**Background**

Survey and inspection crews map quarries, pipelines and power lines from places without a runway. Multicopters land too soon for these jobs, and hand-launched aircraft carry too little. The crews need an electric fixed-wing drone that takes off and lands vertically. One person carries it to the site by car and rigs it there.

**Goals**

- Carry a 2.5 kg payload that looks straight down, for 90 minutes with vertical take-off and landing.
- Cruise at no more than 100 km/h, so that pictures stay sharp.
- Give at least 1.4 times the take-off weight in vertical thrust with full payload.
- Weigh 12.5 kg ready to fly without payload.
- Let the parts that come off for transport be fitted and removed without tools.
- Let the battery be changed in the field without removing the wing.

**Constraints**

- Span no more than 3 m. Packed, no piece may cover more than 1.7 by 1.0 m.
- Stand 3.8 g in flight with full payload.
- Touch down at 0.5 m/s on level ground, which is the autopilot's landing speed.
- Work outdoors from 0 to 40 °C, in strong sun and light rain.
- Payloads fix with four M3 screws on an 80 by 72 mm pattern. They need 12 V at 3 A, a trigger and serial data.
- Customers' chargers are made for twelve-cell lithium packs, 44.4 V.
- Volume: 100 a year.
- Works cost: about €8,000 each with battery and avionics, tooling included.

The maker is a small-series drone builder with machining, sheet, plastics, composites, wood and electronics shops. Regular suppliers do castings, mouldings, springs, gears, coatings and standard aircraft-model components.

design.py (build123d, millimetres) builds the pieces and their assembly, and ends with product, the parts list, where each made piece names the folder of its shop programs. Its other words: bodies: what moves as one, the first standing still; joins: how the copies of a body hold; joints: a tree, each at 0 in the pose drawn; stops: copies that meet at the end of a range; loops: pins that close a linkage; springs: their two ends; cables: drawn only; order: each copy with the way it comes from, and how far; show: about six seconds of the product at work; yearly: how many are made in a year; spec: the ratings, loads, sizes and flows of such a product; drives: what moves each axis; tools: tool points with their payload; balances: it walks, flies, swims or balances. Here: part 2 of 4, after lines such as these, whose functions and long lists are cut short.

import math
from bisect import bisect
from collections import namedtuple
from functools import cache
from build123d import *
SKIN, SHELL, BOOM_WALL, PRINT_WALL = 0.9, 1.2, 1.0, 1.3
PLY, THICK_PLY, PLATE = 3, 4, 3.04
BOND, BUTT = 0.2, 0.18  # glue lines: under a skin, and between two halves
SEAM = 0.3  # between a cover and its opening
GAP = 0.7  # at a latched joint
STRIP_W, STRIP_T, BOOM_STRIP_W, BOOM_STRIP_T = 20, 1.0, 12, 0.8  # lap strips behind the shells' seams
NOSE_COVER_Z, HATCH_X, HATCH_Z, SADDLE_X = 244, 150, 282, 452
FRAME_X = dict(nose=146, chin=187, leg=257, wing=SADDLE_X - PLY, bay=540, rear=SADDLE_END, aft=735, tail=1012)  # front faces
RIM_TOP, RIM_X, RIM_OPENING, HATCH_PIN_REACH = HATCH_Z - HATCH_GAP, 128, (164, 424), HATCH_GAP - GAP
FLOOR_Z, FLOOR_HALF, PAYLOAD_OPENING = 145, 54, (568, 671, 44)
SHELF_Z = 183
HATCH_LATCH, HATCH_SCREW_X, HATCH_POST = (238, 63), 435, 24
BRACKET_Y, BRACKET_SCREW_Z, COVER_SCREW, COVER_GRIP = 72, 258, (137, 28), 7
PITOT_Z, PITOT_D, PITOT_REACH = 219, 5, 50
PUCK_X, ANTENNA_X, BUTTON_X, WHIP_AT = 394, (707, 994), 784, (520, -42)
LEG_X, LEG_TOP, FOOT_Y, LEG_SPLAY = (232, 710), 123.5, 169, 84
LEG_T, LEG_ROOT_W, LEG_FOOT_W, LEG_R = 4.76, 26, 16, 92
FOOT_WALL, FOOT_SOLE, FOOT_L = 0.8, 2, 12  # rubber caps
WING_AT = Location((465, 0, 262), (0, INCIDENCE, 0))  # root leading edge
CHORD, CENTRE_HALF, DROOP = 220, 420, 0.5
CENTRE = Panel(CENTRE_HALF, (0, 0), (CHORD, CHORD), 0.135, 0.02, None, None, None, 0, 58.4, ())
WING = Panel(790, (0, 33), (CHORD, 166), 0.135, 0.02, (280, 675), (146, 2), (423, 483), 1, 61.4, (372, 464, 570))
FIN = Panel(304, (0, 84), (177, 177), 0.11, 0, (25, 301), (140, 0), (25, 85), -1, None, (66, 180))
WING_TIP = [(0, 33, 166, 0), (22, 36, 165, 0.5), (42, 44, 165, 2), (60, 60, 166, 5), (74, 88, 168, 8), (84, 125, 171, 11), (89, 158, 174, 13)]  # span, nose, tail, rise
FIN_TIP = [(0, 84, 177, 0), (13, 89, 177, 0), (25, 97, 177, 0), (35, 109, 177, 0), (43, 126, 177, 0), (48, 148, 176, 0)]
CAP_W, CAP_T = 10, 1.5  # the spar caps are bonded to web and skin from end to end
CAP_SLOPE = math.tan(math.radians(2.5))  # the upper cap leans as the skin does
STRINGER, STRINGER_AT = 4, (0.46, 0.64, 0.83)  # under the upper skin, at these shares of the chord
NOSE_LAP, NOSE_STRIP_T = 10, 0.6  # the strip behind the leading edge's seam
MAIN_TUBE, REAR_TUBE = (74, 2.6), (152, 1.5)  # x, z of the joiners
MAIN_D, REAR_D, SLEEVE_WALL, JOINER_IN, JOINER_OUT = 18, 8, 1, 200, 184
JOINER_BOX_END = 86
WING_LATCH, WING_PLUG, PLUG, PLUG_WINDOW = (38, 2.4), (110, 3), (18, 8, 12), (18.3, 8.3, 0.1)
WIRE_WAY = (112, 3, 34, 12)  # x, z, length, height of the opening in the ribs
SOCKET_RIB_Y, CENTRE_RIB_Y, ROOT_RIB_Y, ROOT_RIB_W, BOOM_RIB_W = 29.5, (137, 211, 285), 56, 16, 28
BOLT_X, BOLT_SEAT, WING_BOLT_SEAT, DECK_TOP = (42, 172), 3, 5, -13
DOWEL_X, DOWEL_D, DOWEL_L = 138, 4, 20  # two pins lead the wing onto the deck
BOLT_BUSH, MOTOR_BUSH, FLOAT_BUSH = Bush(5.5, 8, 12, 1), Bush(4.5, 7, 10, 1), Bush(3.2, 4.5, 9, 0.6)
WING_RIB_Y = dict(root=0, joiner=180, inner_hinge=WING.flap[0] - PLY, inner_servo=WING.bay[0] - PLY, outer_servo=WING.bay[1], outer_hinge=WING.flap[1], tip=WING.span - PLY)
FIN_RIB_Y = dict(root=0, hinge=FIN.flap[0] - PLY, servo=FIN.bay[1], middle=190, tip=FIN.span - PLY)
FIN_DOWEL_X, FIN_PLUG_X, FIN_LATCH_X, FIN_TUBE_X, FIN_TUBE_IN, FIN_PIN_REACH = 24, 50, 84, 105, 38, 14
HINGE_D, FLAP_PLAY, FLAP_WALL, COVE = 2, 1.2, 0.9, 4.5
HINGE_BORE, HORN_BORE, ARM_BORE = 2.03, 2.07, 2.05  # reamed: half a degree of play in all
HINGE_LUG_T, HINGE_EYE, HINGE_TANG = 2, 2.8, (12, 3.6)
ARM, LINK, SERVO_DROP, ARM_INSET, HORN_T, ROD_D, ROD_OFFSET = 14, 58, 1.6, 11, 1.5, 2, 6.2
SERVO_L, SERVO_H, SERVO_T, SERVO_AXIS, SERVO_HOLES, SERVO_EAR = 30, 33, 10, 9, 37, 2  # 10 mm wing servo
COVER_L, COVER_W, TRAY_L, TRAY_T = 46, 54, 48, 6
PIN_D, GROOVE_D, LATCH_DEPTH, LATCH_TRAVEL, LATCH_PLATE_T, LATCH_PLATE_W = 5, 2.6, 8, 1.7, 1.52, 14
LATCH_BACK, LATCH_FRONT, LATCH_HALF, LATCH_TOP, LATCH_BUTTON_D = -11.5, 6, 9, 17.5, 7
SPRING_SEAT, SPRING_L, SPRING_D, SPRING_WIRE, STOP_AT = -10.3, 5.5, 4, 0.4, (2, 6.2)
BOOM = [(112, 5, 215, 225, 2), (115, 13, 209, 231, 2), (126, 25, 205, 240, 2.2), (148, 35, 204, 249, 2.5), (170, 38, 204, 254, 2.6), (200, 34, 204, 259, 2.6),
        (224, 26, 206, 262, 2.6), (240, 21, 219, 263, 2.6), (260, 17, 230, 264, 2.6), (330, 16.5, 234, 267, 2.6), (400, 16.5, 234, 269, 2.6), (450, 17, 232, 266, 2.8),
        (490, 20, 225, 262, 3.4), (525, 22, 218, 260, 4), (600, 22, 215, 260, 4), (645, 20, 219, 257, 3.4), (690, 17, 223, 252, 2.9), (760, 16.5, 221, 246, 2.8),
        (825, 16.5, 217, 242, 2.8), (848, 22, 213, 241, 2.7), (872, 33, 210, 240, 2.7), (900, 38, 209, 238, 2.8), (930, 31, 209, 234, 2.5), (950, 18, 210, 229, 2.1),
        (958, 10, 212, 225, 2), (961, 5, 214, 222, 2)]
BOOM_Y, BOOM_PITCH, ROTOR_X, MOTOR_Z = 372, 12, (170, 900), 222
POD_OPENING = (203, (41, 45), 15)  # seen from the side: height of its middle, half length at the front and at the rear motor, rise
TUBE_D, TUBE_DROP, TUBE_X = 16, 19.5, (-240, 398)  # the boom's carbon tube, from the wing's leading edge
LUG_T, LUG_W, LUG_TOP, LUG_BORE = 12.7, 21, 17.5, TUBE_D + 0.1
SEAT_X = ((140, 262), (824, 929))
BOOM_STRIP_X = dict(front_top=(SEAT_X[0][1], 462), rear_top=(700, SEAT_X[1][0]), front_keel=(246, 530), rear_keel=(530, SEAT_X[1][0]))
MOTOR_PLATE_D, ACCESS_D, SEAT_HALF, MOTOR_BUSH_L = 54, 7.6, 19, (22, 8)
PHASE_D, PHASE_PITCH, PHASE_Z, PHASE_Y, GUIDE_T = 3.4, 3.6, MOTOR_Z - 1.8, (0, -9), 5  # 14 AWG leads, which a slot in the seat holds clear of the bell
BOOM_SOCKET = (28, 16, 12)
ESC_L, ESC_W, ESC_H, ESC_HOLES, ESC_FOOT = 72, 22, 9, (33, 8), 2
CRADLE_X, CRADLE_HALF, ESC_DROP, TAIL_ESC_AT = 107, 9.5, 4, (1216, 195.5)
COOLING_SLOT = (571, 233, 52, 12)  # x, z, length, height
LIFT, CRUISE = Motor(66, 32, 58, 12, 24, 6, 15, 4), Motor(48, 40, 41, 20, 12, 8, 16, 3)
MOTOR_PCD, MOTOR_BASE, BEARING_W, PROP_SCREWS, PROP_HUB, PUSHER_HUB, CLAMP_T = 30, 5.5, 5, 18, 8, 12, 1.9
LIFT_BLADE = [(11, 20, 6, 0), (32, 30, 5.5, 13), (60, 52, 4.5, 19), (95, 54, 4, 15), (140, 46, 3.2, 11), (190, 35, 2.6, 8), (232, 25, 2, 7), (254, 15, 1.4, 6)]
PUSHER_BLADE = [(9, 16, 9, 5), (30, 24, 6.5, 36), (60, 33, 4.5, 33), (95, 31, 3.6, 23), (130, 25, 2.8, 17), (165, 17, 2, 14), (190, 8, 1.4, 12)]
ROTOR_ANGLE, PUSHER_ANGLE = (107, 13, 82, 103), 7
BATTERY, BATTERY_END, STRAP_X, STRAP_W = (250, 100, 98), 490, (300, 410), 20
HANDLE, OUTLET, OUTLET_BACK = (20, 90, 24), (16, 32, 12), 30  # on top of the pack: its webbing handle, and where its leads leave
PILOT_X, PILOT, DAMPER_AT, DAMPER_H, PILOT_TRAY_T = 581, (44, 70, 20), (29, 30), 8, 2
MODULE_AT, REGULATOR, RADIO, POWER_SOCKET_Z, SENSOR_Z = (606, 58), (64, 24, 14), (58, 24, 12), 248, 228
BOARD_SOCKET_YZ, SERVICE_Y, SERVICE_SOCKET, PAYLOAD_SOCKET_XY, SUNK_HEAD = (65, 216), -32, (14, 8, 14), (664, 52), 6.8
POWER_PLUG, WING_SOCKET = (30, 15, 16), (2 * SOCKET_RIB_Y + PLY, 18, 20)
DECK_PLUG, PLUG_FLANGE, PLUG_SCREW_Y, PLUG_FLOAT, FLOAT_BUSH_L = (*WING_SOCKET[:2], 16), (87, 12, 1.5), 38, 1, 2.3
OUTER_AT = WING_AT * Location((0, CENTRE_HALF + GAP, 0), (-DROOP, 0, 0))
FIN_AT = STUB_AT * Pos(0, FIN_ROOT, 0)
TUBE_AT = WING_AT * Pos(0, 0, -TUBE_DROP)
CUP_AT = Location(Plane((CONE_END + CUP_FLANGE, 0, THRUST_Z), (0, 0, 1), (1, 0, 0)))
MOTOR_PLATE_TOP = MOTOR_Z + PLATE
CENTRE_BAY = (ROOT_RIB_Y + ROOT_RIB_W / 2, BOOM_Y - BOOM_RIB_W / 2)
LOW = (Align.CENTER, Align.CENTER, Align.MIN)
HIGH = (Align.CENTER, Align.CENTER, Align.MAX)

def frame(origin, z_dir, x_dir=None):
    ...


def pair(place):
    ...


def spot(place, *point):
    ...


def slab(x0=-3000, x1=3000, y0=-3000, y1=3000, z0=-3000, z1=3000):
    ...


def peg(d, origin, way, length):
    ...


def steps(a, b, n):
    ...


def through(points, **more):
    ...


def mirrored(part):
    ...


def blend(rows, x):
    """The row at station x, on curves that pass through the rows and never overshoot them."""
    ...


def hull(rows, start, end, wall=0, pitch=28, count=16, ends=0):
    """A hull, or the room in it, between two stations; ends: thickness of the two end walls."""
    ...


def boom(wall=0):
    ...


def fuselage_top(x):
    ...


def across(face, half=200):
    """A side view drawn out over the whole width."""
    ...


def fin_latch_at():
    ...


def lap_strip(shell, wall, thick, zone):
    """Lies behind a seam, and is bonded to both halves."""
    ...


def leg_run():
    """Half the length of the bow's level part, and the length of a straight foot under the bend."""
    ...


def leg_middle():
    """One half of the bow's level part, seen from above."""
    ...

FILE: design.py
def make_leg_bow():
    """Both legs of a pair, along x, so that the landing's bending stays in the strip; the feet narrow."""
    (level, foot), a = leg_run(), math.radians(LEG_SPLAY)
    knee = Location((level, 0, LEG_TOP - LEG_T - LEG_R))
    with BuildPart() as leg:
        with BuildSketch(Plane.XY.offset(LEG_TOP)):
            add(leg_middle())
        extrude(amount=-LEG_T)
        rings = []
        for share in steps(0, 1, 6):
            wide = LEG_ROOT_W + (LEG_FOOT_W - LEG_ROOT_W) * share
            rings.append(knee * Rot(0, LEG_SPLAY * share, 0) * Plane.YZ.location * Pos(0, LEG_R + LEG_T / 2) * Wire.make_rect(wide, LEG_T))
        add(Solid.make_loft(rings))
        add(Solid.extrude(Face(rings[-1]), Vector(math.cos(a), 0, -math.sin(a)) * foot))
        mirror(about=Plane.YZ)
    return leg.part


def foot_at():
    """The middle of the leg's end face, z pointing up the leg."""
    level, foot = leg_run()
    return Pos(level, 0, LEG_TOP - LEG_T - LEG_R) * Rot(0, LEG_SPLAY, 0) * frame((foot, 0, LEG_R + LEG_T / 2), (-1, 0, 0))


# ================================================================ aerofoils
def edges_at(panel, y):
    share = y / panel.span
    return [a + (b - a) * share for a, b in (panel.lead, panel.trail)]


def foil_point(panel, y, u, side, grow=0):
    """A point of the four-digit NACA section at share u of the chord, on the upper (1) or lower (-1) side, grow outside the skin."""
    lead, trail = edges_at(panel, y)
    chord = trail - lead - 2 * SKIN

    def inside(u):
        half = 5 * (panel.thick - 2 * SKIN / chord) * (0.2969 * math.sqrt(u) - 0.126 * u - 0.3516 * u ** 2 + 0.2843 * u ** 3 - 0.1036 * u ** 4)
        mean = panel.camber * (1 - ((u - 0.4) / (0.4 if u < 0.4 else 0.6)) ** 2)
        return Vector(lead + SKIN + chord * u, y, chord * (mean + side * half))

    along = (inside(u + 1e-4) - inside(u - 1e-4)).normalized() if u else Vector(0, 0, side)
    return inside(u) + Vector(-along.Z, 0, along.X) * side * (SKIN + grow)


def foil_side(panel, y, side, grow=0, end=1.0):
    return [foil_point(panel, y, end * (k / 14) ** 2, side, grow) for k in range(15)]


def height(panel, x, y, side, grow=0):
    lead, trail = edges_at(panel, y)
    return foil_point(panel, y, (x - lead - SKIN) / (trail - lead - 2 * SKIN), side, grow).Z


def closed(points, *corners):
    run = [points[-1], *corners, points[0]]
    return Wire([through(points), *[Edge.make_line(a, b) for a, b in zip(run, run[1:])]])


def outline(panel, y, grow=0, end=1.0):
    """The whole section; with end, cut off at that share of the chord."""
    return closed(foil_side(panel, y, 1, grow, end)[::-1] + foil_side(panel, y, -1, grow, end)[1:])


def arch(panel, y, grow=0, skirt=0, side=1):
    """One side of the section, closed along the chord or by a skirt beyond it."""
    points = foil_side(panel, y, side, grow)
    tail = Vector(edges_at(panel, y)[1] + grow, y, 0)
    beyond = [tail + Vector(0.1 * skirt, 0, -side * skirt), points[0] + Vector(-0.05 * skirt, 0, -side * skirt)] * bool(skirt)
    return closed(points, tail, *beyond)


def skin_section(panel, y, side):
    outer, inner = foil_side(panel, y, side), foil_side(panel, y, side, -SKIN)
    tail = Vector(edges_at(panel, y)[1], y, 0)
    return Wire([through(outer), Edge.make_line(outer[-1], tail), Edge.make_line(tail, inner[-1]), through(inner[::-1]), Edge.make_line(inner[0], outer[0])])


def servo_place(panel):
    """The servo's output axis, in the plane of its arm."""
    return Vector(panel.hinge[0] - LINK, panel.bay[1] - ARM_INSET, panel.hinge[1] - SERVO_DROP)


def bay_middle(panel):
    axis = servo_place(panel)
    return Vector(axis.X + panel.sense * SERVO_AXIS, sum(panel.bay) / 2, axis.Z)


def skin_cutouts(panel, side):
    """What is routed out of a skin, seen from above: x, y, length, width, corner radius."""
    if panel is CENTRE:
        if side > 0:
            return [*[(x, s * y, 10.6, 10.6, 5.3) for x in BOLT_X for y in (ROOT_RIB_Y, BOOM_Y) for s in (1, -1)],
                    *[(WING_LATCH[0], s * (CENTRE_HALF - PLY - LATCH_DEPTH / 2), 8, 8, 4) for s in (1, -1)]]
        return [*[(x, s * ROOT_RIB_Y, 14.6, 14.6, 7.3) for x in BOLT_X for s in (1, -1)], (WIRE_WAY[0], 0, WING_SOCKET[1] + 3, PLUG_FLANGE[0] + 3, 2),
                *[(DOWEL_X, s * ROOT_RIB_Y, 6, 6, 3) for s in (1, -1)],
                *[(x, s * BOOM_Y, LUG_T + 3, LUG_W + 3, 2) for x in BOLT_X for s in (1, -1)], *[(CRADLE_X, s * BOOM_Y, 40, 36, 4) for s in (1, -1)]]
    start, end = panel.flap[0] - 2, panel.flap[1] + (2 if panel is WING else 20)
    cuts = [(panel.hinge[0] - COVE + 50, (start + end) / 2, 100, end - start, 2)]
    middle = bay_middle(panel)
    return cuts + [(middle.X, middle.Y, COVER_L + 1, COVER_W + 1, 4)] * (side < 0)


def skin(panel, side):
    ends = (-panel.span, panel.span) if panel is CENTRE else (0, panel.span - BUTT / 2)
    with BuildPart() as shell:
        add(Solid.make_loft([skin_section(panel, y, side) for y in ends], True))
        split(bisect_by=Plane.XY.offset(side * BUTT / 2), keep=Keep.TOP if side > 0 else Keep.BOTTOM)
        with BuildSketch(Plane.XY.offset(-25)):
            for x, y, length, width, r in skin_cutouts(panel, side):
                with Locations((x, y)):
                    Circle(r) if 2 * r == length else RectangleRounded(length, width, r)
        extrude(amount=50, mode=Mode.SUBTRACT)
        if panel.flap:  # the lip is eased on the inside for the control surface's nose
            lip = panel.hinge[0] - COVE
            for y in steps(panel.flap[0] - 1, panel.flap[1] + 1, 2):
                with BuildSketch(Plane.XZ.offset(-y)):
                    corners = [(x, height(panel, x, y, side, -deep)) for x, deep in ((lip - 1.2, SKIN + 0.1), (lip + 0.3, SKIN - 0.35), (lip + 0.3, SKIN + 0.5))]
                    Polygon(*corners[::-side], align=None)
            loft(mode=Mode.SUBTRACT)
    return shell.part


def make_upper_centre_skin():
    return skin(CENTRE, 1)


def make_lower_centre_skin():
    return skin(CENTRE, -1)


def make_right_upper_wing_skin():
    return skin(WING, 1)


def make_right_lower_wing_skin():
    return skin(WING, -1)


def make_left_upper_wing_skin():
    return mirrored(skin(WING, 1))


def make_left_lower_wing_skin():
    return mirrored(skin(WING, -1))


def make_right_upper_fin_skin():
    return skin(FIN, 1)


def make_right_lower_fin_skin():
    return skin(FIN, -1)


def make_left_upper_fin_skin():
    return mirrored(skin(FIN, 1))


def make_left_lower_fin_skin():
    return mirrored(skin(FIN, -1))


def tip(panel, rows):
    ring = lambda y, lead, trail, rise, grow: Pos(0, y, rise) * outline(panel._replace(lead=(lead, lead), trail=(trail, trail), thick=max(panel.thick, 2.6 / (trail - lead))), 0, grow, 0.8 if grow else 1)
    with BuildPart() as cap:
        add(Solid.make_loft([ring(*row, 0) for row in rows]))
        add(Solid.make_loft([ring(max(y, PRINT_WALL), lead + 2, trail, rise, -PRINT_WALL) for y, lead, trail, rise in rows[:4]]), mode=Mode.SUBTRACT)
        add(peg(4, (rows[0][1] + 35, -1, height(panel, rows[0][1] + 35, panel.span, 1) / 2 + height(panel, rows[0][1] + 35, panel.span, -1) / 2), (0, 1, 0), 4), mode=Mode.SUBTRACT)  # vent
    return cap.part


def make_right_wing_tip():
    return tip(WING, WING_TIP)


def make_left_wing_tip():
    return mirrored(make_right_wing_tip())


def make_right_fin_tip():
    return tip(FIN, FIN_TIP)


def make_left_fin_tip():
    return mirrored(make_right_fin_tip())


def nose_radius(panel, y):
    x = panel.hinge[0]
    return (height(panel, x, y, 1) - height(panel, x, y, -1)) / 2 - 0.3


def flap_section(panel, y, inside=False):
    """A round nose about the hinge and two flat faces; or the room behind the nose."""
    (x, z), r, trail = panel.hinge, nose_radius(panel, y), edges_at(panel, y)[1]
    at = lambda a, b: Vector(a, y, b)
    face = lambda side, a: z + side * r + (side * SKIN - z - side * r) * (a - x) / (trail - x)
    if inside:
        end = x + (trail - x) * (r - FLAP_WALL - 0.6) / (r - SKIN)
        return Wire.make_polygon([at(a, face(s, a) - s * FLAP_WALL) for a, s in ((x + 2.5, 1), (end, 1), (end, -1), (x + 2.5, -1))])
    run = [at(x, z - r), at(trail, -SKIN), at(trail, SKIN), at(x, z + r)]
    return Wire([*[Edge.make_line(a, b) for a, b in zip(run, run[1:])], Edge.make_three_point_arc(run[-1], at(x - r, z), run[0])])


def flap(panel):
    (x, z), start, end, horn = panel.hinge, panel.flap[0] + FLAP_PLAY, panel.flap[1] - FLAP_PLAY, servo_place(panel).Y
    with BuildPart() as surface:
        add(Solid.make_loft([flap_section(panel, y) for y in (start, end)], True))
        for ends in ((start - 1, horn - 12), (horn + 4, end + 1)):  # solid at the horn and its lug
            add(Solid.make_loft([flap_section(panel, y, True) for y in ends], True), mode=Mode.SUBTRACT)
        add(peg(HINGE_D + 0.3, (x, start - 1, z), (0, 1, 0), panel.span), mode=Mode.SUBTRACT)
        add(slab(0, x + 12.2, horn - HORN_T / 2 - 0.15, horn + HORN_T / 2 + 0.15, -20, 20), mode=Mode.SUBTRACT)
        for y in panel.lugs:  # the lug at the horn holds it along the span; at the others it may grow with the heat
            half = HINGE_LUG_T / 2 + (0.2 if abs(y - horn) < 12 else FLAP_PLAY)
            add(slab(0, x + HINGE_EYE + 0.5, y - half, y + half, -20, 20), mode=Mode.SUBTRACT)
    return surface.part


def make_right_aileron():
    return flap(WING)


def make_left_aileron():
    return mirrored(flap(WING))


def make_right_ruddervator():
    return flap(FIN)


def make_left_ruddervator():
    return mirrored(flap(FIN))


def hinge_rod(panel):
    with BuildPart() as rod:
        Cylinder(HINGE_D / 2, panel.span - panel.flap[0] + PLY, align=LOW)
    return rod.part


def make_aileron_hinge_rod():
    return hinge_rod(WING)


def make_fin_hinge_rod():
    return hinge_rod(FIN)


def make_hinge_lug():
    """Origin on the hinge line; its tang is bonded in the rear spar."""
    with BuildPart() as lug:
        with BuildSketch(Plane.XZ):
            Circle(HINGE_EYE)
            Rectangle(*HINGE_TANG, align=(Align.MAX, Align.CENTER))
            Circle(HINGE_BORE / 2, mode=Mode.SUBTRACT)
        extrude(amount=HINGE_LUG_T / 2, both=True)
    return lug.part


def make_horn():
    """Origin on the hinge line, where it bears on the rod; its tang stands through the control surface."""
    with BuildPart() as horn:
        with BuildSketch(Plane.XZ):
            Polygon((4, 8), (4, -7), (-3, -ARM + 2), (-3, -ARM - 3), (3, -ARM - 3), (12, -7), (12, 8), align=None)
            fillet([v for v in vertices() if v.Y < -ARM or v.Y > 0], 2.5)
            with Locations((2, 0)):
                SlotCenterToCenter(5, 2 * HINGE_EYE)
            Circle(HINGE_BORE / 2, mode=Mode.SUBTRACT)
            with Locations((0, -ARM)):
                Circle(HORN_BORE / 2, mode=Mode.SUBTRACT)
        extrude(amount=HORN_T / 2, both=True)
    return horn.part


ROD_L, ROD_BEND, ROD_LEG, KEEPER_BITE = math.hypot(LINK, SERVO_DROP), 2 * ROD_D, ROD_OFFSET + 3, 0.07


def make_pushrod():
    with BuildPart() as rod:
        with BuildLine(Plane.XZ) as path:
            FilletPolyline((0, ROD_OFFSET - ROD_LEG), (0, ROD_OFFSET), (ROD_L, ROD_OFFSET), (ROD_L, ROD_OFFSET - ROD_LEG), radius=ROD_BEND)
        with BuildSketch(Plane.XY.offset(ROD_OFFSET - ROD_LEG)):
            Circle(ROD_D / 2)
        sweep(path=path.wire())
    return rod.part


SERVO_SHIFT = -3.5  # the ears' holes, from the middle of the bay


def make_servo_tray():
    """Lies between two ribs; its thickness runs along y, the span along z."""
    with BuildPart() as tray:
        with BuildSketch(Plane.XZ):
            Rectangle(TRAY_L, WING.bay[1] - WING.bay[0])
            with Locations((0, 0.5)):
                RectangleRounded(SERVO_L + 0.6, 47, 0.5, mode=Mode.SUBTRACT)
            with Locations(*[(s * SERVO_HOLES / 2, SERVO_SHIFT) for s in (1, -1)]):
                Circle(0.9, mode=Mode.SUBTRACT)
        extrude(amount=TRAY_T / 2, both=True)
    return tray.part


def make_servo_cover():
    """Its outer face lies on z = 0, the span runs along x."""
    arm_at = (WING.bay[1] - WING.bay[0]) / 2 - ARM_INSET
    with BuildPart() as cover:
        with BuildSketch():
            RectangleRounded(COVER_W, COVER_L, 3.6)
            with Locations((arm_at, 0)):
                RectangleRounded(4, 36, 1.5, mode=Mode.SUBTRACT)
        extrude(amount=1)
        with Locations(*[(SERVO_SHIFT, s * SERVO_HOLES / 2) for s in (1, -1)]):
            Cylinder(3, SERVO_T / 2 - SERVO_EAR / 2 + 1.2, align=LOW)
            Cylinder(1.25, 20, mode=Mode.SUBTRACT)
    return cover.part


# ================================================================ ribs and spars
def cap_z(panel, y, side):
    """The outer face of a spar cap, where it is nearest the skin, on a straight line from root to tip."""
    root, end = [side * min(side * height(panel, panel.web + s * CAP_W / 2, at, side, -SKIN - BOND) for s in (1, -1)) for at in (0, panel.span)]
    return root + (end - root) * y / panel.span


def web_face(panel):
    """The front face of the rear spar, ahead of the control surface's nose."""
    return panel.hinge[0] - nose_radius(panel, panel.flap[0]) - 0.8 - PLY


def stringer_at(panel, share, y):
    """On the stringer's top face, x along it."""
    top = lambda at, u=share: foil_point(panel, at, u, 1, -SKIN - BOND)
    along = top(panel.span) - top(0)
    return frame(top(y), (top(y, share + 0.01) - top(y, share - 0.01)).cross(along), along)


def rib_face(panel, y, holes=(), slots=(), spar=True, halved=True, stringers=(), end=0.93):
    """A rib's outline with holes (x, z, diameter) and slots (x, z, length, height, corner radius). spar: caps and nose strip run past it; halved: so does the web."""
    with BuildSketch() as rib_:
        face = Plane.XZ.to_local_coords(Face(Pos(0, -y, 0) * outline(panel, y, -SKIN - BOND, end)))
        add(face if face.normal_at().Z > 0 else -face)
        for x, z, d in holes:
            with Locations((x, z)):
                Circle(d / 2, mode=Mode.SUBTRACT)
        for x, z, length, high, *r in slots:
            with Locations((x, z)):
                RectangleRounded(length, high, r[0] if r else min(high / 2.2, 6), mode=Mode.SUBTRACT)
        if spar:
            notches = [(cap_z(panel, y, 1) - CAP_T - 0.1, CAP_W + 0.3, Align.MIN), (cap_z(panel, y, -1) + CAP_T + 0.1, CAP_W + 0.3, Align.MAX)]
            for z, wide, up in notches + [(MAIN_TUBE[1], PLY + 0.2, Align.MAX)] * halved:
                with Locations((panel.web, z)):
                    Rectangle(wide, 30, align=(Align.CENTER, up), mode=Mode.SUBTRACT)
            with Locations((edges_at(panel, y)[0] + NOSE_LAP + BOND, 0)):
                Rectangle(30, 60, align=(Align.MAX, Align.CENTER), mode=Mode.SUBTRACT)
        for plane in [Plane(stringer_at(panel, share, y)) for share in stringers]:
            with Locations(Location((plane.origin.X, plane.origin.Z), -math.degrees(math.asin(plane.z_dir.X)))):
                Rectangle(STRINGER + 0.4, 2 * STRINGER + 0.1, mode=Mode.SUBTRACT)
    return rib_.sketch


def rib(panel, y, wide=PLY, **features):
    with BuildPart() as plate:
        with BuildSketch(Plane.XZ):
            add(rib_face(panel, y, **features))
        extrude(amount=wide / 2, both=True)
    return plate.part


SLEEVES = [(*MAIN_TUBE, MAIN_D + 2 * SLEEVE_WALL + 0.2), (*REAR_TUBE, REAR_D + 2 * SLEEVE_WALL + 0.2)]
NOSE_WINDOW = (32, 2, 32, 11)


def make_centre_rib():
    return rib(CENTRE, 0, holes=SLEEVES, slots=[WIRE_WAY, NOSE_WINDOW], stringers=STRINGER_AT)


def make_socket_rib():
    """Its notch seats one end of the wing's socket."""
    top = DECK_TOP + PLUG_FLANGE[2] + 0.5 + WING_SOCKET[2]
    return rib(CENTRE, 0, holes=SLEEVES, slots=[(WIRE_WAY[0], top - 15, WING_SOCKET[1] + 0.3, 30, 0.1), NOSE_WINDOW])


def make_centre_end_rib():
    return rib(CENTRE, 0, spar=False, holes=[*SLEEVES, (*WING_LATCH, PIN_D + 1)], slots=[(*WING_PLUG, *PLUG_WINDOW)])


def make_root_rib():
    """Takes two of the four wing bolts; its feet stand on the deck."""
    with BuildPart() as block:
        add(rib(CENTRE, 0, ROOT_RIB_W, holes=SLEEVES, slots=[WIRE_WAY], halved=False))
        with Locations(*[(x, 0, DECK_TOP) for x in BOLT_X]):
            Cylinder(7, 12, align=LOW)
            Cylinder(BOLT_BUSH.d / 2 + 0.1, 60, mode=Mode.SUBTRACT)
        with Locations(*[(x, 0, WING_BOLT_SEAT) for x in BOLT_X]):
            Cylinder(BOLT_BUSH.flange / 2 + 0.2, 30, align=LOW, mode=Mode.SUBTRACT)
        add(peg(DOWEL_D + 0.2, (DOWEL_X, 0, DECK_TOP - THICK_PLY), (0, 0, 1), DOWEL_L), mode=Mode.SUBTRACT)
    return block.part


def make_boom_rib():
    """Two pockets locate the boom's lugs."""
    with BuildPart() as block:
        add(rib(CENTRE, 0, BOOM_RIB_W, holes=SLEEVES, slots=[(CRADLE_X + 4, -6, 44, 27), (23, 2, 16, 9)], halved=False))
        with Locations(*[(x, 0, LUG_TOP - TUBE_DROP) for x in BOLT_X]):
            Box(LUG_T + 0.4, LUG_W + 0.4, 20, align=HIGH, mode=Mode.SUBTRACT)
            Cylinder(BOLT_BUSH.d / 2 + 0.1, 60, mode=Mode.SUBTRACT)
        with Locations(*[(x, 0, BOLT_SEAT) for x in BOLT_X]):
            Cylinder(BOLT_BUSH.flange / 2 + 0.2, 30, align=LOW, mode=Mode.SUBTRACT)
    return block.part


def wing_rib(name):
    y = WING_RIB_Y[name] + PLY / 2
    lead, trail = edges_at(WING, y)
    rise = (y + GAP) * math.tan(math.radians(DROOP))
    joiners = [(MAIN_TUBE[0], MAIN_TUBE[1] + rise, MAIN_D + 0.2), (REAR_TUBE[0], REAR_TUBE[1] + rise, REAR_D + 0.2)]
    hinge, wire, short = [(*WING.hinge, HINGE_D + 0.1)], [(WIRE_WAY[0] - 4, 3, 30, 8)], (web_face(WING) - lead - SKIN) / (trail - lead - 2 * SKIN)
    features = dict(root=dict(spar=False, holes=[*joiners, (*WING_LATCH, 3.2)], slots=[(*WING_PLUG, *PLUG_WINDOW)]),
                    joiner=dict(holes=joiners, slots=[*wire, (37, 2, 26, 10)], stringers=STRINGER_AT),
                    inner_hinge=dict(holes=hinge, slots=[*wire, (39, 2, 22, 9)], stringers=STRINGER_AT[:1]),
                    inner_servo=dict(end=short - 0.001, slots=[(WIRE_WAY[0] - 4, -2.5, 12, 4)], stringers=STRINGER_AT[:1]),
                    outer_servo=dict(end=short - 0.001, stringers=STRINGER_AT[:1]),
                    outer_hinge=dict(holes=hinge, stringers=STRINGER_AT[:1]),
                    tip=dict(spar=False, holes=hinge, slots=[(95, 2.5, 40, 7)]))
    return rib(WING, y + PLY / 2, **features[name])


def make_wing_root_rib():
    return wing_rib("root")


def make_wing_joiner_rib():
    return wing_rib("joiner")


def make_wing_inner_hinge_rib():
    return wing_rib("inner_hinge")


def make_wing_inner_servo_rib():
    return wing_rib("inner_servo")


def make_wing_outer_servo_rib():
    return wing_rib("outer_servo")


def make_wing_outer_hinge_rib():
    return wing_rib("outer_hinge")


def make_wing_tip_rib():
    return wing_rib("tip")


def fin_rib(name):
    y = FIN_RIB_Y[name] + PLY
    lead, trail = edges_at(FIN, y)
    tube, dowel, hinge = (FIN_TUBE_X, 0, REAR_D + 0.2), (FIN_DOWEL_X, 0, 4.1), (*FIN.hinge, HINGE_D + 0.1)
    short = (web_face(FIN) - lead - SKIN) / (trail - lead - 2 * SKIN) - 0.001
    features = dict(root=dict(holes=[tube, dowel, (FIN_LATCH_X, 0, 3.2)], slots=[(FIN_PLUG_X, 0, *PLUG_WINDOW)]),
                    hinge=dict(holes=[tube, dowel, hinge], slots=[(FIN_PLUG_X + 10, -3.5, 12, 4)]),
                    servo=dict(end=short, holes=[tube]), middle=dict(end=short, holes=[tube]), tip=dict(holes=[hinge], end=0.86))
    return rib(FIN, y, spar=False, **features[name])


def make_fin_root_rib():
    return fin_rib("root")


def make_fin_hinge_rib():
    return fin_rib("hinge")


def make_fin_servo_rib():
    return fin_rib("servo")


def make_fin_middle_rib():
    return fin_rib("middle")


def make_fin_tip_rib():
    return fin_rib("tip")


def web(top, bottom, ends, notches=(), lugs=()):
    """A spar web: the span runs along x, its thickness along y; notches are (middle, width), hinge lugs (x, z)."""
    with BuildPart() as plate:
        with BuildSketch(Plane.XZ):
            Polygon((ends[0], bottom(ends[0])), (ends[1], bottom(ends[1])), (ends[1], top(ends[1])), (ends[0], top(ends[0])), align=None)
            for at, wide in notches:
                with Locations((at, MAIN_TUBE[1])):
                    Rectangle(wide + 0.2, 30, align=(Align.CENTER, Align.MIN), mode=Mode.SUBTRACT)
            for at in lugs:
                with Locations(at):
                    Rectangle(HINGE_LUG_T + 0.3, HINGE_TANG[1] + 0.3, mode=Mode.SUBTRACT)
        extrude(amount=PLY / 2, both=True)
    return plate.part


def main_web(panel, ends, notches):
    return web(lambda y: cap_z(panel, y, 1) - CAP_T + CAP_SLOPE * (CAP_W - PLY) / 2, lambda y: cap_z(panel, y, -1) + CAP_T, ends, notches)


def rear_web(panel):
    edge = lambda side: lambda y: side * min(side * height(panel, web_face(panel) + t, y, side, -SKIN - BOND / 2) for t in (0, PLY))
    return web(edge(1), edge(-1), panel.flap, lugs=[(y, panel.hinge[1]) for y in panel.lugs])


def make_centre_spar():
    """From root rib to boom rib, which stay whole."""
    return main_web(CENTRE, CENTRE_BAY, [(y, PLY) for y in CENTRE_RIB_Y])


def make_middle_web():
    half = ROOT_RIB_Y - ROOT_RIB_W / 2
    return main_web(CENTRE, (-half, half), [(s * SOCKET_RIB_Y, PLY) for s in (1, -1)])


def make_end_web():
    return main_web(CENTRE, (BOOM_Y + BOOM_RIB_W / 2, CENTRE_HALF - PLY), [])


def make_wing_spar():
    return main_web(WING, (PLY, WING.span - PLY), [(y + PLY / 2, PLY) for y in list(WING_RIB_Y.values())[1:-1]])


def make_wing_rear_spar():
    return rear_web(WING)


def make_fin_rear_spar():
    return rear_web(FIN)


@cache
def make_right_joiner_box():
    """Encloses the main joiner from rib to rib, and is bonded to the web, the caps and both skins."""
    with BuildPart() as box:
        add(Solid.make_loft([outline(WING, y, -SKIN - BOND, 0.93) for y in (PLY, WING_RIB_Y["joiner"])], True) & slab(WING.web + PLY / 2, JOINER_BOX_END))
        add([cap_at(WING, s, 0) * slab(0, WING.span, -CAP_W / 2 - 0.15, CAP_W / 2 + 0.15, -CAP_T - 0.1, 5) for s in (1, -1)], mode=Mode.SUBTRACT)
        add(OUTER_AT.inverse() * WING_AT * peg(MAIN_D + 0.3, (MAIN_TUBE[0], CENTRE_HALF, MAIN_TUBE[1]), (0, 1, 0), JOINER_OUT), mode=Mode.SUBTRACT)
    return box.part


def make_left_joiner_box():
    return mirrored(make_right_joiner_box())


def stringer(length):
    with BuildPart() as strip:
        Box(length, STRINGER, STRINGER, align=(Align.MIN, Align.CENTER, Align.MAX))
    return strip.part


def make_centre_stringer():
    return stringer(CENTRE_BAY[1] - CENTRE_BAY[0])


def make_long_stringer():
    return stringer(WING_RIB_Y["tip"] - PLY - 1)


def make_short_stringer():
    return stringer(WING_RIB_Y["inner_hinge"] - PLY - 1)


def nose_at(panel):
    """x along the leading edge, z forward."""
    sweep_back = panel.lead[1] / panel.span
    return frame((0, 0, 0), (-1, sweep_back, 0), (sweep_back, 1, 0))


def nose_room(panel, wall, past):
    """The room behind the leading edge, so far inside the skins and so far past the end ribs."""
    start = -panel.span * (panel is CENTRE)
    rings = [nose_at(panel).inverse() * outline(panel, y, -SKIN - BOND - wall, 0.12) for y in (start - 30, panel.span + 30)]
    return Solid.make_loft(rings, True) & slab(start + PLY - past, panel.span - PLY + past, z0=-NOSE_LAP - wall)


def nose_strip(panel):
    with BuildPart() as strip:
        add(nose_room(panel, 0, -1))
        add(nose_room(panel, NOSE_STRIP_T, 0), mode=Mode.SUBTRACT)
    return strip.part


def make_centre_nose_strip():
    return nose_strip(CENTRE)


def make_right_nose_strip():
    return nose_strip(WING)


def make_left_nose_strip():
    return mirrored(nose_strip(WING))


# ================================================================ latch: the pin enters along z, the button lies toward +x
def latch_room(lead_in=1, outlet=1):
    mid = LATCH_DEPTH / 2
    with BuildPart() as room:
        add(slab(SPRING_SEAT + SPRING_L - LATCH_TRAVEL - 0.4, LATCH_FRONT + outlet, -LATCH_PLATE_W / 2 - 0.25, LATCH_PLATE_W / 2 + 0.25, mid - 1, mid + 1))
        add(peg(SPRING_D + 0.6, (SPRING_SEAT, 0, mid), (1, 0, 0), LATCH_FRONT - SPRING_SEAT + 1))
        add(peg(PIN_D + 0.6, (0, 0, -lead_in), (0, 0, 1), lead_in + LATCH_DEPTH + 4))
        add(peg(2, (*STOP_AT, -lead_in), (0, 0, 1), lead_in + LATCH_DEPTH))
        add(peg(LATCH_BUTTON_D + 0.7, (LATCH_FRONT, 0, mid), (1, 0, 0), outlet))
    return room.part


def make_latch_housing():
    with BuildPart() as housing:
        with BuildSketch():
            with Locations(((LATCH_BACK + LATCH_FRONT) / 2, 0)):
                RectangleRounded(LATCH_FRONT - LATCH_BACK, 2 * LATCH_HALF, 1)
        extrude(amount=LATCH_DEPTH)
        add(latch_room(), mode=Mode.SUBTRACT)
    return housing.part


def make_latch_plate():
    back = SPRING_SEAT + SPRING_L
    with BuildPart() as plate:
        with BuildSketch(Plane.XY.offset(LATCH_DEPTH / 2)):
            with Locations((back, 0)):
                Rectangle(LATCH_FRONT + 1.2 - back, LATCH_PLATE_W, align=(Align.MIN, Align.CENTER))
                Rectangle(4, 2.4)  # tab in the spring
                Rectangle(LATCH_TOP - 3.5 - back, 4, align=(Align.MIN, Align.CENTER))  # tang for the button
            with Locations((LATCH_TRAVEL, 0)):
                Circle(PIN_D / 2 + 0.6, mode=Mode.SUBTRACT)
            with Locations((STOP_AT[0] - 1, STOP_AT[1] - 1.15)):  # its ends meet the stop pin
                Rectangle(2 + LATCH_TRAVEL, 4, align=Align.MIN, mode=Mode.SUBTRACT)
        extrude(amount=LATCH_PLATE_T / 2, both=True)
    return plate.part


def make_latch_button():
    with BuildPart() as button:
        with BuildSketch(Plane.YZ.offset(LATCH_FRONT + LATCH_TRAVEL + 0.5)):
            with Locations((0, LATCH_DEPTH / 2)):
                Circle(LATCH_BUTTON_D / 2)
        extrude(amount=LATCH_TOP - LATCH_FRONT - LATCH_TRAVEL - 0.5)
        chamfer(button.edges().group_by(Axis.X)[-1], 0.6)
        add(slab(0, LATCH_TOP - 3.3, -2.15, 2.15, LATCH_DEPTH / 2 - 0.9, LATCH_DEPTH / 2 + 0.9), mode=Mode.SUBTRACT)
    return button.part


def make_latch_spring():
    return tube(SPRING_D, SPRING_D - 2 * SPRING_WIRE, SPRING_L)


def pin_profile(reach=0):
    """Radius and height from the nose to the end of the M3 stud; the shoulder lies on z = 0."""
    groove, r = GAP + PLY + reach + LATCH_DEPTH / 2, PIN_D / 2
    return [(0.7, groove + 7), (r, groove + 2.5), (r, groove + 1), (GROOVE_D / 2, groove + 1), (GROOVE_D / 2, groove - 1.5), (r, groove - 1.5), (r, 0),
            (1.5, 0), (1.5, -6.1), (1.1, -6.5)]


def latch_pin(reach):
    profile = pin_profile(reach)
    with BuildPart() as pin:
        with BuildSketch(Plane.XZ):
            Polygon((0, profile[-1][1]), *profile[::-1], (0, profile[0][1]), align=None)
        revolve(axis=Axis.Z)
    return pin.part


def make_latch_pin():
    return latch_pin(0)


def make_hatch_latch_pin():
    return latch_pin(HATCH_PIN_REACH)


def make_fin_latch_pin():
    return latch_pin(FIN_PIN_REACH)


# ================================================================ booms, about their own middle plane
@cache
def wing_notch():
    """Side view of what the boom's shell leaves open for the wing."""
    under = [spot(WING_AT, p.X, 0, p.Z) for p in foil_side(CENTRE, 0, -1, SEAM)]
    under = [Vector(p.X, p.Z) for p in under]
    return Face(closed(under, under[-1] + Vector(12, 1), under[-1] + Vector(12, 40), under[0] + Vector(0, 32)))


def pod_opening(end):
    z, half, rise = POD_OPENING
    with BuildSketch() as opening:
        with Locations((ROTOR_X[end], z)):
            Ellipse(half[end], rise)
    return opening.face()


def motor_screw_spots(x):
    return [(x + a * MOTOR_PCD / 2 / math.sqrt(2), b * MOTOR_PCD / 2 / math.sqrt(2)) for a in (-1, 1) for b in (1, -1)]

def boom_holes(side):
    """For the driver: over the motors' screws, and beside the controllers' bolts."""
    bolts = [spot(TUBE_AT, CRADLE_X + s * ESC_HOLES[0], side * 24, -ESC_DROP - ESC_HOLES[1]) for s in (1, -1)]
    return [*[(ACCESS_D, (x, y, blend(BOOM, x)[2] + 2), (0, 0, -1), 10) for at in ROTOR_X for x, y in motor_screw_spots(at) if y * side > 0],
            *[(8, tuple(bolt), (0, -side, 0), 12) for bolt in bolts]]


@cache
def make_right_boom_half():
    x, z, length, high = COOLING_SLOT
    with BuildPart() as half:
        add(boom() & slab(y0=BUTT / 2))
        add(boom(BOOM_WALL), mode=Mode.SUBTRACT)
        add([across(wing_notch()), *[across(pod_opening(end)) for end in (0, 1)]], mode=Mode.SUBTRACT)
        with BuildSketch(Plane.XZ):
            with Locations((x, z)):
                SlotOverall(length, high)
        extrude(amount=-50, mode=Mode.SUBTRACT)
        add([peg(*hole) for hole in boom_holes(1)], mode=Mode.SUBTRACT)
    return half.part


def make_left_boom_half():
    return mirrored(make_right_boom_half())


def boom_strip(name):
    (start, end), top = BOOM_STRIP_X[name], name.endswith("top")
    start, end = start + SEAM, end - SEAM
    middle = [(x, sum(blend(BOOM, x)[1:3]) / 2) for x in steps(start, end, 12)]
    side = Face(Wire.make_polygon([*middle, (end, 400 * top), (start, 400 * top)]))
    stretch = lambda wall: hull(BOOM, start - 20, end + 20, wall, BOOM_PITCH, count=10)
    return lap_strip(stretch, BOOM_WALL, BOOM_STRIP_T, across(side, BOOM_STRIP_W / 2))


def make_boom_front_top_strip():
    return boom_strip("front_top")


def make_boom_rear_top_strip():
    return boom_strip("rear_top")


def make_boom_front_keel_strip():
    return boom_strip("front_keel")


def make_boom_rear_keel_strip():
    return boom_strip("rear_keel")


def motor_seat(end):
    """Fills the top of a pod, and joins the motor to the boom's tube; the motor's four screws pass through it in bushes."""
    x, (start, stop), clear, face = ROTOR_X[end], SEAT_X[end], LIFT.d / 2 + 2.5, MOTOR_PLATE_TOP + BOND / 2
    with BuildPart() as seat:
        with BuildSketch(Plane.XZ):
            if end:
                Polygon((start, 200), (x - clear, 200), (x - clear, face), (stop, face), (stop, 280), (start, 280), align=None)
            else:
                Polygon((start, face), (x + clear, face), (x + clear, 215), (x + clear + GUIDE_T, 215), (x + clear + GUIDE_T, 229),
                        (x + 50, 239), (stop, 238.5), (stop, 280), (start, 280), align=None)
        extrude(amount=SEAT_HALF, both=True)
        add(boom(BOOM_WALL + BOND), mode=Mode.INTERSECT)
        add(TUBE_AT * peg(TUBE_D + 0.3, (TUBE_X[0] - 0.2, 0, 0), (1, 0, 0), TUBE_X[1] - TUBE_X[0] + 0.4), mode=Mode.SUBTRACT)
        with Locations(*[(*at, MOTOR_PLATE_TOP) for at in motor_screw_spots(x)]):
            Cylinder(MOTOR_BUSH.d / 2 + 0.15, 40, align=LOW, mode=Mode.SUBTRACT)
            with Locations((0, 0, MOTOR_BUSH_L[end] - MOTOR_BUSH.rim)):
                Cylinder(MOTOR_BUSH.flange / 2 + 0.2, 20, align=LOW, mode=Mode.SUBTRACT)
        with BuildSketch(Plane.YZ.offset(x + (clear + GUIDE_T / 2) * (-1 if end else 1))):  # guide for the motor's leads
            with Locations((PHASE_Y[end], PHASE_Z)):
                SlotCenterToCenter(2 * PHASE_PITCH + 1, PHASE_D + 0.4)
        extrude(amount=GUIDE_T / 2 + 1, both=True, mode=Mode.SUBTRACT)
        if end:  # their way along the tube
            add(slab(start - 1, x - clear - GUIDE_T, -20, -2.5, 200, 232.5), mode=Mode.SUBTRACT)
        else:  # lightening window
            with BuildSketch(Plane.XZ):
                Polygon((x + 18, 236), (x + 30, 234), (x + 42, 246), (x + 42, 252), (x + 18, 250), align=None)
            extrude(amount=20, both=True, mode=Mode.SUBTRACT)
    return seat.part


def make_front_motor_seat():
    return motor_seat(0)


def make_rear_motor_seat():
    return motor_seat(1)


def make_motor_plate():
    with BuildPart() as plate:
        with BuildSketch():
            Circle(MOTOR_PLATE_D / 2)
            Circle(6, mode=Mode.SUBTRACT)
            with PolarLocations(MOTOR_PCD / 2, 4, 45):  # motor face: 4 x M4 on a 30 circle
                Circle(2.25, mode=Mode.SUBTRACT)
        extrude(amount=PLATE)
    return plate.part


def lug_outline():
    with BuildSketch() as shape:
        Circle(LUG_W / 2)
        Rectangle(LUG_W, LUG_TOP, align=(Align.CENTER, Align.MIN))
        fillet(shape.vertices().group_by(Axis.Y)[-1], 1)
    return shape.face()


def make_boom_lug():
    """Its bore lies along z, the tapped end toward +y."""
    with BuildPart() as lug:
        extrude(lug_outline(), amount=LUG_T / 2, both=True)
        Cylinder(LUG_BORE / 2, LUG_T, mode=Mode.SUBTRACT)
        chamfer([e for e in lug.edges().filter_by(GeomType.CIRCLE) if abs(e.radius - LUG_BORE / 2) < 0.01], 0.3)
        add(peg(5, (0, 0, 0), (0, 1, 0), LUG_TOP), mode=Mode.SUBTRACT)  # tapped M5
    return lug.part


def make_controller_cradle():
    """Its ends space the two lugs."""
    with BuildPart() as cradle:
        with BuildSketch(Plane.YZ):
            with Locations((0, -ESC_DROP)):
                Rectangle(2 * CRADLE_HALF, ESC_W + 2)
            Circle(TUBE_D / 2 + 0.15, mode=Mode.SUBTRACT)
            with Locations((0, 8)):
                Rectangle(12, 8, mode=Mode.SUBTRACT)
        extrude(amount=(BOLT_X[1] - BOLT_X[0] - LUG_T) / 2, both=True)
        add([slab(*sorted((s * (ESC_L / 2 + 1), s * ESC_L)), z0=-4) for s in (1, -1)], mode=Mode.SUBTRACT)
        add([peg(2.8, (s * ESC_HOLES[0], -20, -ESC_DROP - ESC_HOLES[1]), (0, 1, 0), 40) for s in (1, -1)], mode=Mode.SUBTRACT)
    return cradle.part


def make_propeller_clamp():
    with BuildPart() as clamp:
        with BuildSketch():
            Circle(13.5)
            Circle(LIFT.shaft / 2 + 0.1, mode=Mode.SUBTRACT)
            with PolarLocations(PROP_SCREWS / 2, 2):
                Circle(1.6, mode=Mode.SUBTRACT)
        extrude(amount=CLAMP_T)
    return clamp.part


# ================================================================ bought units
def tube(outside, inside, length):
    with BuildPart() as piece:
        Cylinder(outside / 2, length, align=LOW)
        if inside:
            Cylinder(inside / 2, length, align=LOW, mode=Mode.SUBTRACT)
    return piece.part


def make_spar_cap(length):
    with BuildPart() as strip:
        Box(length, CAP_W, CAP_T, align=(Align.MIN, Align.CENTER, Align.MAX))
    return strip.part


def make_motor_base(m):
    with BuildPart() as base:
        with BuildSketch():
            Circle(m.d / 2 - 4)
            with PolarLocations(m.d / 2 - 4, 4):
                Circle(m.d * 0.17, mode=Mode.SUBTRACT)  # open between the four arms
            with PolarLocations(MOTOR_PCD / 2, 4, 45):
                Circle(m.screw / 2, mode=Mode.SUBTRACT)
        extrude(amount=MOTOR_BASE)
        Cylinder(10, m.high - 6.5, align=LOW)  # bearing tube
        Cylinder(m.bearing / 2 - 1, 3 * m.high, mode=Mode.SUBTRACT)
        for z, align in ((2 + BEARING_W, HIGH), (m.high - 6.5 - BEARING_W, LOW)):
            with Locations((0, 0, z)):
                Cylinder(m.bearing / 2, 10, align=align, mode=Mode.SUBTRACT)
    return base.part


def make_motor_stator(m):
    middle, pitch = m.high / 2, math.pi * m.stator / m.teeth
    with BuildPart() as stator:
        with Locations((0, 0, middle)):
            Cylinder(m.stator * 0.32, m.stack)
            with PolarLocations(m.stator * 0.39, m.teeth):
                Box(m.stator * 0.2, pitch * 0.3, m.stack)
                Box(m.stator * 0.13, pitch * 0.56, m.stack + 4)  # coil
            with PolarLocations(m.stator / 2 - 1, m.teeth):
                Box(1.2, pitch * 0.76, m.stack)  # tooth tip
            Cylinder(10, m.high, mode=Mode.SUBTRACT)
    return stator.part


def make_motor_bearing(m):
    with BuildPart() as bearing:
        add(tube(m.bearing, m.shaft + 0.04, BEARING_W))
        for z in (0, BEARING_W - 0.3):  # shields
            add(Pos(0, 0, z) * tube(m.bearing - 2, m.shaft + 2, 0.3), mode=Mode.SUBTRACT)
    return bearing.part


def make_motor_magnets(m):
    count, r = m.teeth * 7 // 6, m.stator / 2 + 0.3
    with BuildPart() as ring:
        with BuildSketch(Plane.XY.offset(m.high / 2)):
            Circle(m.d / 2 - 1.2)
            Circle(r, mode=Mode.SUBTRACT)
            with PolarLocations(r, count):
                Rectangle(3, 1.2, mode=Mode.SUBTRACT)
        extrude(amount=m.stack / 2 + 0.5, both=True)
    return ring.part


def make_motor_bell(m):
    lid = m.high - 3
    with BuildPart() as bell:
        with Locations((0, 0, MOTOR_BASE + 0.5)):
            Cylinder(m.d / 2, lid - MOTOR_BASE - 0.5, align=LOW)
            chamfer(bell.edges().group_by(Axis.Z)[-1], 1)
            Cylinder(m.d / 2 - 1.2, lid - MOTOR_BASE - 2.5, align=LOW, mode=Mode.SUBTRACT)
        with BuildSketch(Plane.XY.offset(lid)):
            with PolarLocations(m.d / 4 + 5.5, 6, 30):
                RectangleRounded(m.d / 2 - 19, m.d * 0.22, 2)  # air windows between six spokes
        extrude(amount=-2, mode=Mode.SUBTRACT)
        with Locations((0, 0, m.high)):
            Cylinder(13, 6, align=HIGH)
            Cylinder(m.shaft / 2 + 1, 6.5, align=HIGH)  # this shoulder passes the thrust to the bearing's inner ring
            Cylinder(m.shaft / 2, 6 if m is LIFT else 30, align=LOW)
            Cylinder(m.shaft / 2, m.high - 0.4, align=HIGH)
            if m is LIFT:  # propeller face: 2 x M3, 18 apart
                with PolarLocations(PROP_SCREWS / 2, 2):
                    Hole(1.5, 5.5)
        with Locations((0, 0, 0.4)):
            Cylinder(m.shaft / 2 + 1, 1.55, align=LOW)  # retaining collar
    return bell.part


def propeller(rows, hub_d, hub_h, bore, hand):
    """Seen from the hub's outer face, a hand of 1 turns anticlockwise and drives the air toward the viewer."""
    rings = []
    for r, chord, thick, angle in rows:
        section = [Vector(r, chord * (0.5 * math.cos(t) - 0.08) * hand, thick / 2 * math.sin(t) * (1 + 0.4 * math.cos(t))) for t in steps(0, 2 * math.pi, 12)[:-1]]
        rings.append(Wire([through([p.rotate(Axis.X, -hand * angle) + Vector(0, 0, hub_h / 2) for p in section], periodic=True)]))
    with BuildPart() as prop:
        Cylinder(hub_d / 2, hub_h, align=LOW)
        with PolarLocations(0, 2):
            add(Solid.make_loft(rings))
        Cylinder(bore / 2, 50, mode=Mode.SUBTRACT)
        if rows is LIFT_BLADE:
            with PolarLocations(PROP_SCREWS / 2, 2):
                Cylinder(1.6, 50, mode=Mode.SUBTRACT)
    return prop.part


def make_lift_propeller(hand):
    return propeller(LIFT_BLADE, 32, PROP_HUB, LIFT.shaft + 0.05, hand)


def make_pusher_propeller():
    return propeller(PUSHER_BLADE, 26, PUSHER_HUB, CRUISE.shaft + 0.05, -1)


def make_speed_controller():
    with BuildPart() as esc:
        with BuildSketch():
            RectangleRounded(ESC_L, ESC_W, 2.5)
            with GridLocations(2 * ESC_HOLES[0], 2 * ESC_HOLES[1], 2, 2):
                Circle(1.35, mode=Mode.SUBTRACT)
        extrude(amount=ESC_FOOT)
        Box(ESC_L - 14, ESC_W, ESC_H, align=LOW)
        with Locations((0, 0, ESC_H)):
            with GridLocations(0, 3.4, 1, 6):
                Box(ESC_L - 14, 1.8, 2, align=HIGH, mode=Mode.SUBTRACT)  # cooling fins
    return esc.part


def make_servo_case():
    """The output's axis is z, the arm's plane z = 0; the case lies toward +x."""
    ears = SERVO_SHIFT - (WING.bay[1] - WING.bay[0]) / 2 + ARM_INSET
    with BuildPart() as case:
        with Locations((SERVO_AXIS, 0, -5)):
            Box(SERVO_L, SERVO_T, SERVO_H, align=HIGH)
        chamfer(case.edges().filter_by(Axis.Z), 0.6)
        with BuildSketch(Plane.XZ):
            with Locations((SERVO_AXIS, ears)):
                RectangleRounded(SERVO_HOLES + 6, 9, 2)
                with GridLocations(SERVO_HOLES, 0, 2, 1):
                    Circle(1.2, mode=Mode.SUBTRACT)
        extrude(amount=SERVO_EAR / 2, both=True)
        with Locations((0, 0, -3.5)):
            Cylinder(4.5, 2, align=HIGH)  # round the output's ball bearing
            Hole(2.55, 5)
    return case.part


def make_servo_output():
    with BuildPart() as output:
        with BuildSketch():
            Circle(3.6)
            with Locations((ARM / 2, 0)):
                SlotCenterToCenter(ARM, 4.6)
            with Locations((ARM, 0)):
                Circle(ARM_BORE / 2, mode=Mode.SUBTRACT)
        extrude(amount=HORN_T / 2, both=True)
        Cylinder(3.6, 3, align=HIGH)
        Cylinder(2.5, 8.4, align=HIGH)
        Cylinder(2, 2, align=LOW)  # the arm's screw
    return output.part


def box_unit(length, width, high, sockets=0):
    with BuildPart() as unit:
        with BuildSketch():
            RectangleRounded(length, width, 2.5)
        extrude(amount=high)
        chamfer(unit.edges().group_by(Axis.Z)[-1], 0.8)
        if sockets:  # keyed sockets in its front and rear faces
            with Locations((0, 0, high / 2)):
                with GridLocations(length, width / (sockets + 0.6), 2, sockets):
                    Box(6, width / (sockets + 0.6) - 3, 4, mode=Mode.SUBTRACT)
    return unit.part


def make_battery():
    with BuildPart() as pack:
        Box(*BATTERY, align=(Align.MAX, Align.CENTER, Align.MIN))
        fillet(pack.edges().filter_by(Axis.X), 3)
        with Locations((OUTLET_BACK - BATTERY[0], 0, BATTERY[2])):
            Box(*OUTLET, align=(Align.MIN, Align.CENTER, Align.MIN))
        with BuildSketch(Plane.YZ.offset(-BATTERY[0] / 2)):
            with Locations((0, BATTERY[2])):
                RectangleRounded(HANDLE[1], 2 * HANDLE[2], 14)
                RectangleRounded(HANDLE[1] - 3, 2 * HANDLE[2] - 3, 12.5, mode=Mode.SUBTRACT)
        extrude(amount=HANDLE[0] / 2, both=True)
    return pack.part


def make_strap():
    with BuildPart() as strap:
        with BuildSketch(Plane.YZ):
            with Locations((0, (BATTERY[2] + PLY) / 2)):
                RectangleRounded(BATTERY[1] + 2.4, BATTERY[2] + PLY + 2.4, 1.3)
                Rectangle(BATTERY[1], BATTERY[2] + PLY, mode=Mode.SUBTRACT)
        extrude(amount=STRAP_W / 2, both=True)
    return strap.part


def make_socket(length, width, depth):
    """Its face lies on z = 0 and its body below."""
    with BuildPart() as socket:
        Box(length, width, depth, align=HIGH)
        with BuildSketch():
            Trapezoid(length - 2.4, width - 2.4, 80)
        extrude(amount=-6.5, mode=Mode.SUBTRACT)
        with GridLocations(length / 2, 0, 2, 1):
            Hole(width / 6, 10.5)  # contact sleeves
    return socket.part


def make_plug(length, width, depth, gap=GAP):
    """Drawn as it sits in its socket; the slanted ends key it."""
    with BuildPart() as plug:
        with Locations((0, 0, gap)):
            Box(length, width, depth, align=LOW)
        with BuildSketch(Plane.XY.offset(gap)):
            Trapezoid(length - 3.1, width - 3, 80)
        extrude(amount=-6 - gap)
        with GridLocations(length / 2, 0, 2, 1):
            Cylinder(width / 6, 10, align=HIGH)  # contact pins
    return plug.part


def make_wing_plug():
    """Floats on two bushes in its flange; the chamfered nose finds the socket."""
    with BuildPart() as plug:
        add(make_plug(*DECK_PLUG, 0.5))
        chamfer(plug.faces().filter_by(Plane.XY).group_by(Axis.Z)[1][0].outer_wire().edges(), PLUG_FLOAT + 0.5)
        with BuildSketch(Plane.XY.offset(0.5)):
            RectangleRounded(*PLUG_FLANGE[:2], 3)
            with GridLocations(2 * PLUG_SCREW_Y, 0, 2, 1):
                Circle(FLOAT_BUSH.d / 2 + PLUG_FLOAT, mode=Mode.SUBTRACT)
        extrude(amount=PLUG_FLANGE[2])
    return plug.part


def make_bush(size, length):
    with BuildPart() as bush:
        Cylinder(size.d / 2, length, align=LOW)
        with Locations((0, 0, length)):
            Cylinder(size.flange / 2, size.rim, align=HIGH)
            Hole(size.bore / 2)
    return bush.part


def make_puck_plug(grip=0.05):
    with BuildPart() as plug:
        with BuildSketch(Plane.XY.offset(-3)):
            Trapezoid(8 + grip, 4.5 + grip, 80)
        extrude(amount=-10)
    return plug.part


def make_puck():
    with BuildPart() as puck:
        add(stud_unit(44, 13, 7, 12, 8))
        add(make_puck_plug(0), mode=Mode.SUBTRACT)
    return puck.part


def make_t_nut(d, barrel):
    """The flange bears on z = 0, the barrel stands above it."""
    with BuildPart() as nut:
        Cylinder(d * 1.5, 1.2, align=HIGH)
        Cylinder(d / 2 + 1, barrel, align=LOW)
        Cylinder(d / 2, 20, mode=Mode.SUBTRACT)
    return nut.part


def make_insert():
    with BuildPart() as insert:
        Cylinder(2.5, 8, align=HIGH)
        Cylinder(2, 8, align=HIGH, mode=Mode.SUBTRACT)
    return insert.part


def stud_unit(d, high, edge, stud, stud_l):
    with BuildPart() as unit:
        Cylinder(d / 2, high, align=LOW)
        fillet(unit.edges().group_by(Axis.Z)[-1], edge)
        Cylinder(stud / 2, stud_l, align=HIGH)
    return unit.part


def make_foot():
    with BuildPart() as cap:
        with Locations((0, 0, -FOOT_SOLE)):
            Box(LEG_FOOT_W + 2 * FOOT_WALL, LEG_T + 2 * FOOT_WALL, FOOT_L, align=LOW)
        fillet(cap.edges().sort_by(Axis.Z)[:8], 1)
        Box(LEG_FOOT_W, LEG_T, FOOT_L, align=LOW, mode=Mode.SUBTRACT)
    return cap.part


def make_whip():
    with BuildPart() as whip:
        Cylinder(3, 34, align=HIGH)
        add(peg(3, (0, 0, -30), (math.cos(math.radians(15)), 0, -math.sin(math.radians(15))), 80))
    return whip.part


def make_pitot():
    with BuildPart() as probe:
        Cylinder(PITOT_D / 2, PITOT_REACH + 24, align=LOW)
        chamfer(probe.edges().group_by(Axis.Z)[0], 1.2)
        Cylinder(0.8, 200, mode=Mode.SUBTRACT)
    return probe.part


def make_screw(d, length, head="cap"):
    """ISO 4762 (cap), ISO 7380 (button), or a pan-head tapping screw."""
    wide, high = {"cap": ({2.5: 4.5, 3: 5.5, 4: 7, 5: 8.5}.get(d), d), "button": (1.9 * d, 0.55 * d), "pan": (1.9 * d, 0.83 * d)}[head]
    with BuildPart() as screw:
        Cylinder(wide / 2, high, align=LOW)
        fillet(screw.edges().group_by(Axis.Z)[-1], high * (0.1 if head == "cap" else 0.75))
        Cylinder(d / 2, length, align=HIGH)
        chamfer(screw.edges().group_by(Axis.Z)[0], d * (0.35 if head == "pan" else 0.12))
        with BuildSketch(Plane.XY.offset(high)):
            RegularPolygon(d * (0.4 if head == "cap" else 0.31), 6, major_radius=False)
        extrude(amount=-high * 0.55, mode=Mode.SUBTRACT)
    return screw.part


def make_sunk_screw(d, length):
    """ISO 10642."""
    with BuildPart() as screw:
        Cone(d / 2, 1.12 * d, 0.62 * d, align=HIGH)
        Cylinder(d / 2, length, align=HIGH)
        chamfer(screw.edges().group_by(Axis.Z)[0], d * 0.1)
        with BuildSketch():
            RegularPolygon(d / 3, 6, major_radius=False)
        extrude(amount=-0.37 * d, mode=Mode.SUBTRACT)
    return screw.part


def make_thumb_screw():
    """DIN 464 M4 x 8."""
    with BuildPart() as screw:
        with BuildSketch(Plane.XY.offset(6)):
            Circle(8)
            with PolarLocations(8, 46):
                Rectangle(0.6, 0.6, rotation=45, mode=Mode.SUBTRACT)  # straight knurl
        extrude(amount=3.5)
        Cylinder(4, 6, align=LOW)
        Cylinder(2, 8, align=HIGH)
        chamfer(screw.edges().group_by(Axis.Z)[0], 0.4)
    return screw.part


def make_nut(d, flats, high):
    with BuildPart() as nut:
        with BuildSketch():
            RegularPolygon(flats / 2, 6, major_radius=False)
            Circle(d / 2, mode=Mode.SUBTRACT)
        extrude(amount=high)
    return nut.part


def make_lock_nut():
    with BuildPart() as nut:
        add(make_nut(8, 13, 6.8))
        with Locations((0, 0, 6.8)):
            Cone(6.1, 5.2, 2.4, align=LOW)
        Cylinder(4, 30, mode=Mode.SUBTRACT)
    return nut.part


# ================================================================ where the copies stand
UP, DOWN = (0, 0, 1), (0, 0, -1)
BOOMS = [Pos(0, BOOM_Y, 0), Pos(0, -BOOM_Y, 0)]
ROTORS = [side * frame((x, 0, MOTOR_Z), DOWN) for side in BOOMS for x in ROTOR_X]  # front right, rear right, front left, rear left
SPINNING = [place * Rot(0, 0, -a) for place, a in zip(ROTORS, ROTOR_ANGLE)]
PUSHER = CUP_AT * Rot(0, 0, PUSHER_ANGLE)
CONTROLS = [(WING, OUTER_AT), (FIN, FIN_AT)]
HATCH_LATCH_AT = frame((*HATCH_LATCH, RIM_TOP - PLY), DOWN, (0, 1, 0))
WING_LATCH_AT = WING_AT * frame((WING_LATCH[0], CENTRE_HALF - PLY, WING_LATCH[1]), (0, -1, 0), UP)
LATCHES = [*pair(WING_LATCH_AT), *pair(HATCH_LATCH_AT), *pair(fin_latch_at())]
PIN_AT = [OUTER_AT * frame((WING_LATCH[0], 0, WING_LATCH[1]), (0, -1, 0)), frame((*HATCH_LATCH, HATCH_Z), DOWN), FIN_AT * frame((FIN_LATCH_X, 0, 0), (0, -1, 0))]
WING_SOCKET_AT = WING_AT * frame((WIRE_WAY[0], 0, DECK_TOP + PLUG_FLANGE[2] + 0.5), DOWN, (0, 1, 0))
PANEL_SOCKET_AT = [WING_AT * frame((WING_PLUG[0], CENTRE_HALF, WING_PLUG[1]), (0, 1, 0)), FIN_AT * frame((FIN_PLUG_X, -GAP, 0), (0, 1, 0))]
POWER_SOCKET_AT = frame((FRAME_X["nose"] + PLY + 8, 0, POWER_SOCKET_Z), (1, 0, 0))
SERVICE_SOCKET_AT = frame((FRAME_X["nose"] + PLY + 8, SERVICE_Y, POWER_SOCKET_Z), (1, 0, 0))
BOARD_SOCKET_AT = frame((FRAME_X["bay"] + PLY + 8, *BOARD_SOCKET_YZ), (1, 0, 0), UP)
BOOM_SOCKETS = [side * TUBE_AT * Pos(CRADLE_X, 0, TUBE_D / 2 + BOOM_SOCKET[2]) for side in BOOMS]
PUCK_AT = Pos(PUCK_X, 0, fuselage_top(PUCK_X) + 0.05)
BRACKET_AT = frame((HATCH_LATCH[0], BRACKET_Y, BRACKET_SCREW_Z), (0, 1, 0), UP)
SHELF_TOP, FLOOR_TOP = SHELF_Z + PLY, FLOOR_Z + PLY
PILOT_Z = SHELF_TOP + DAMPER_H + PILOT_TRAY_T
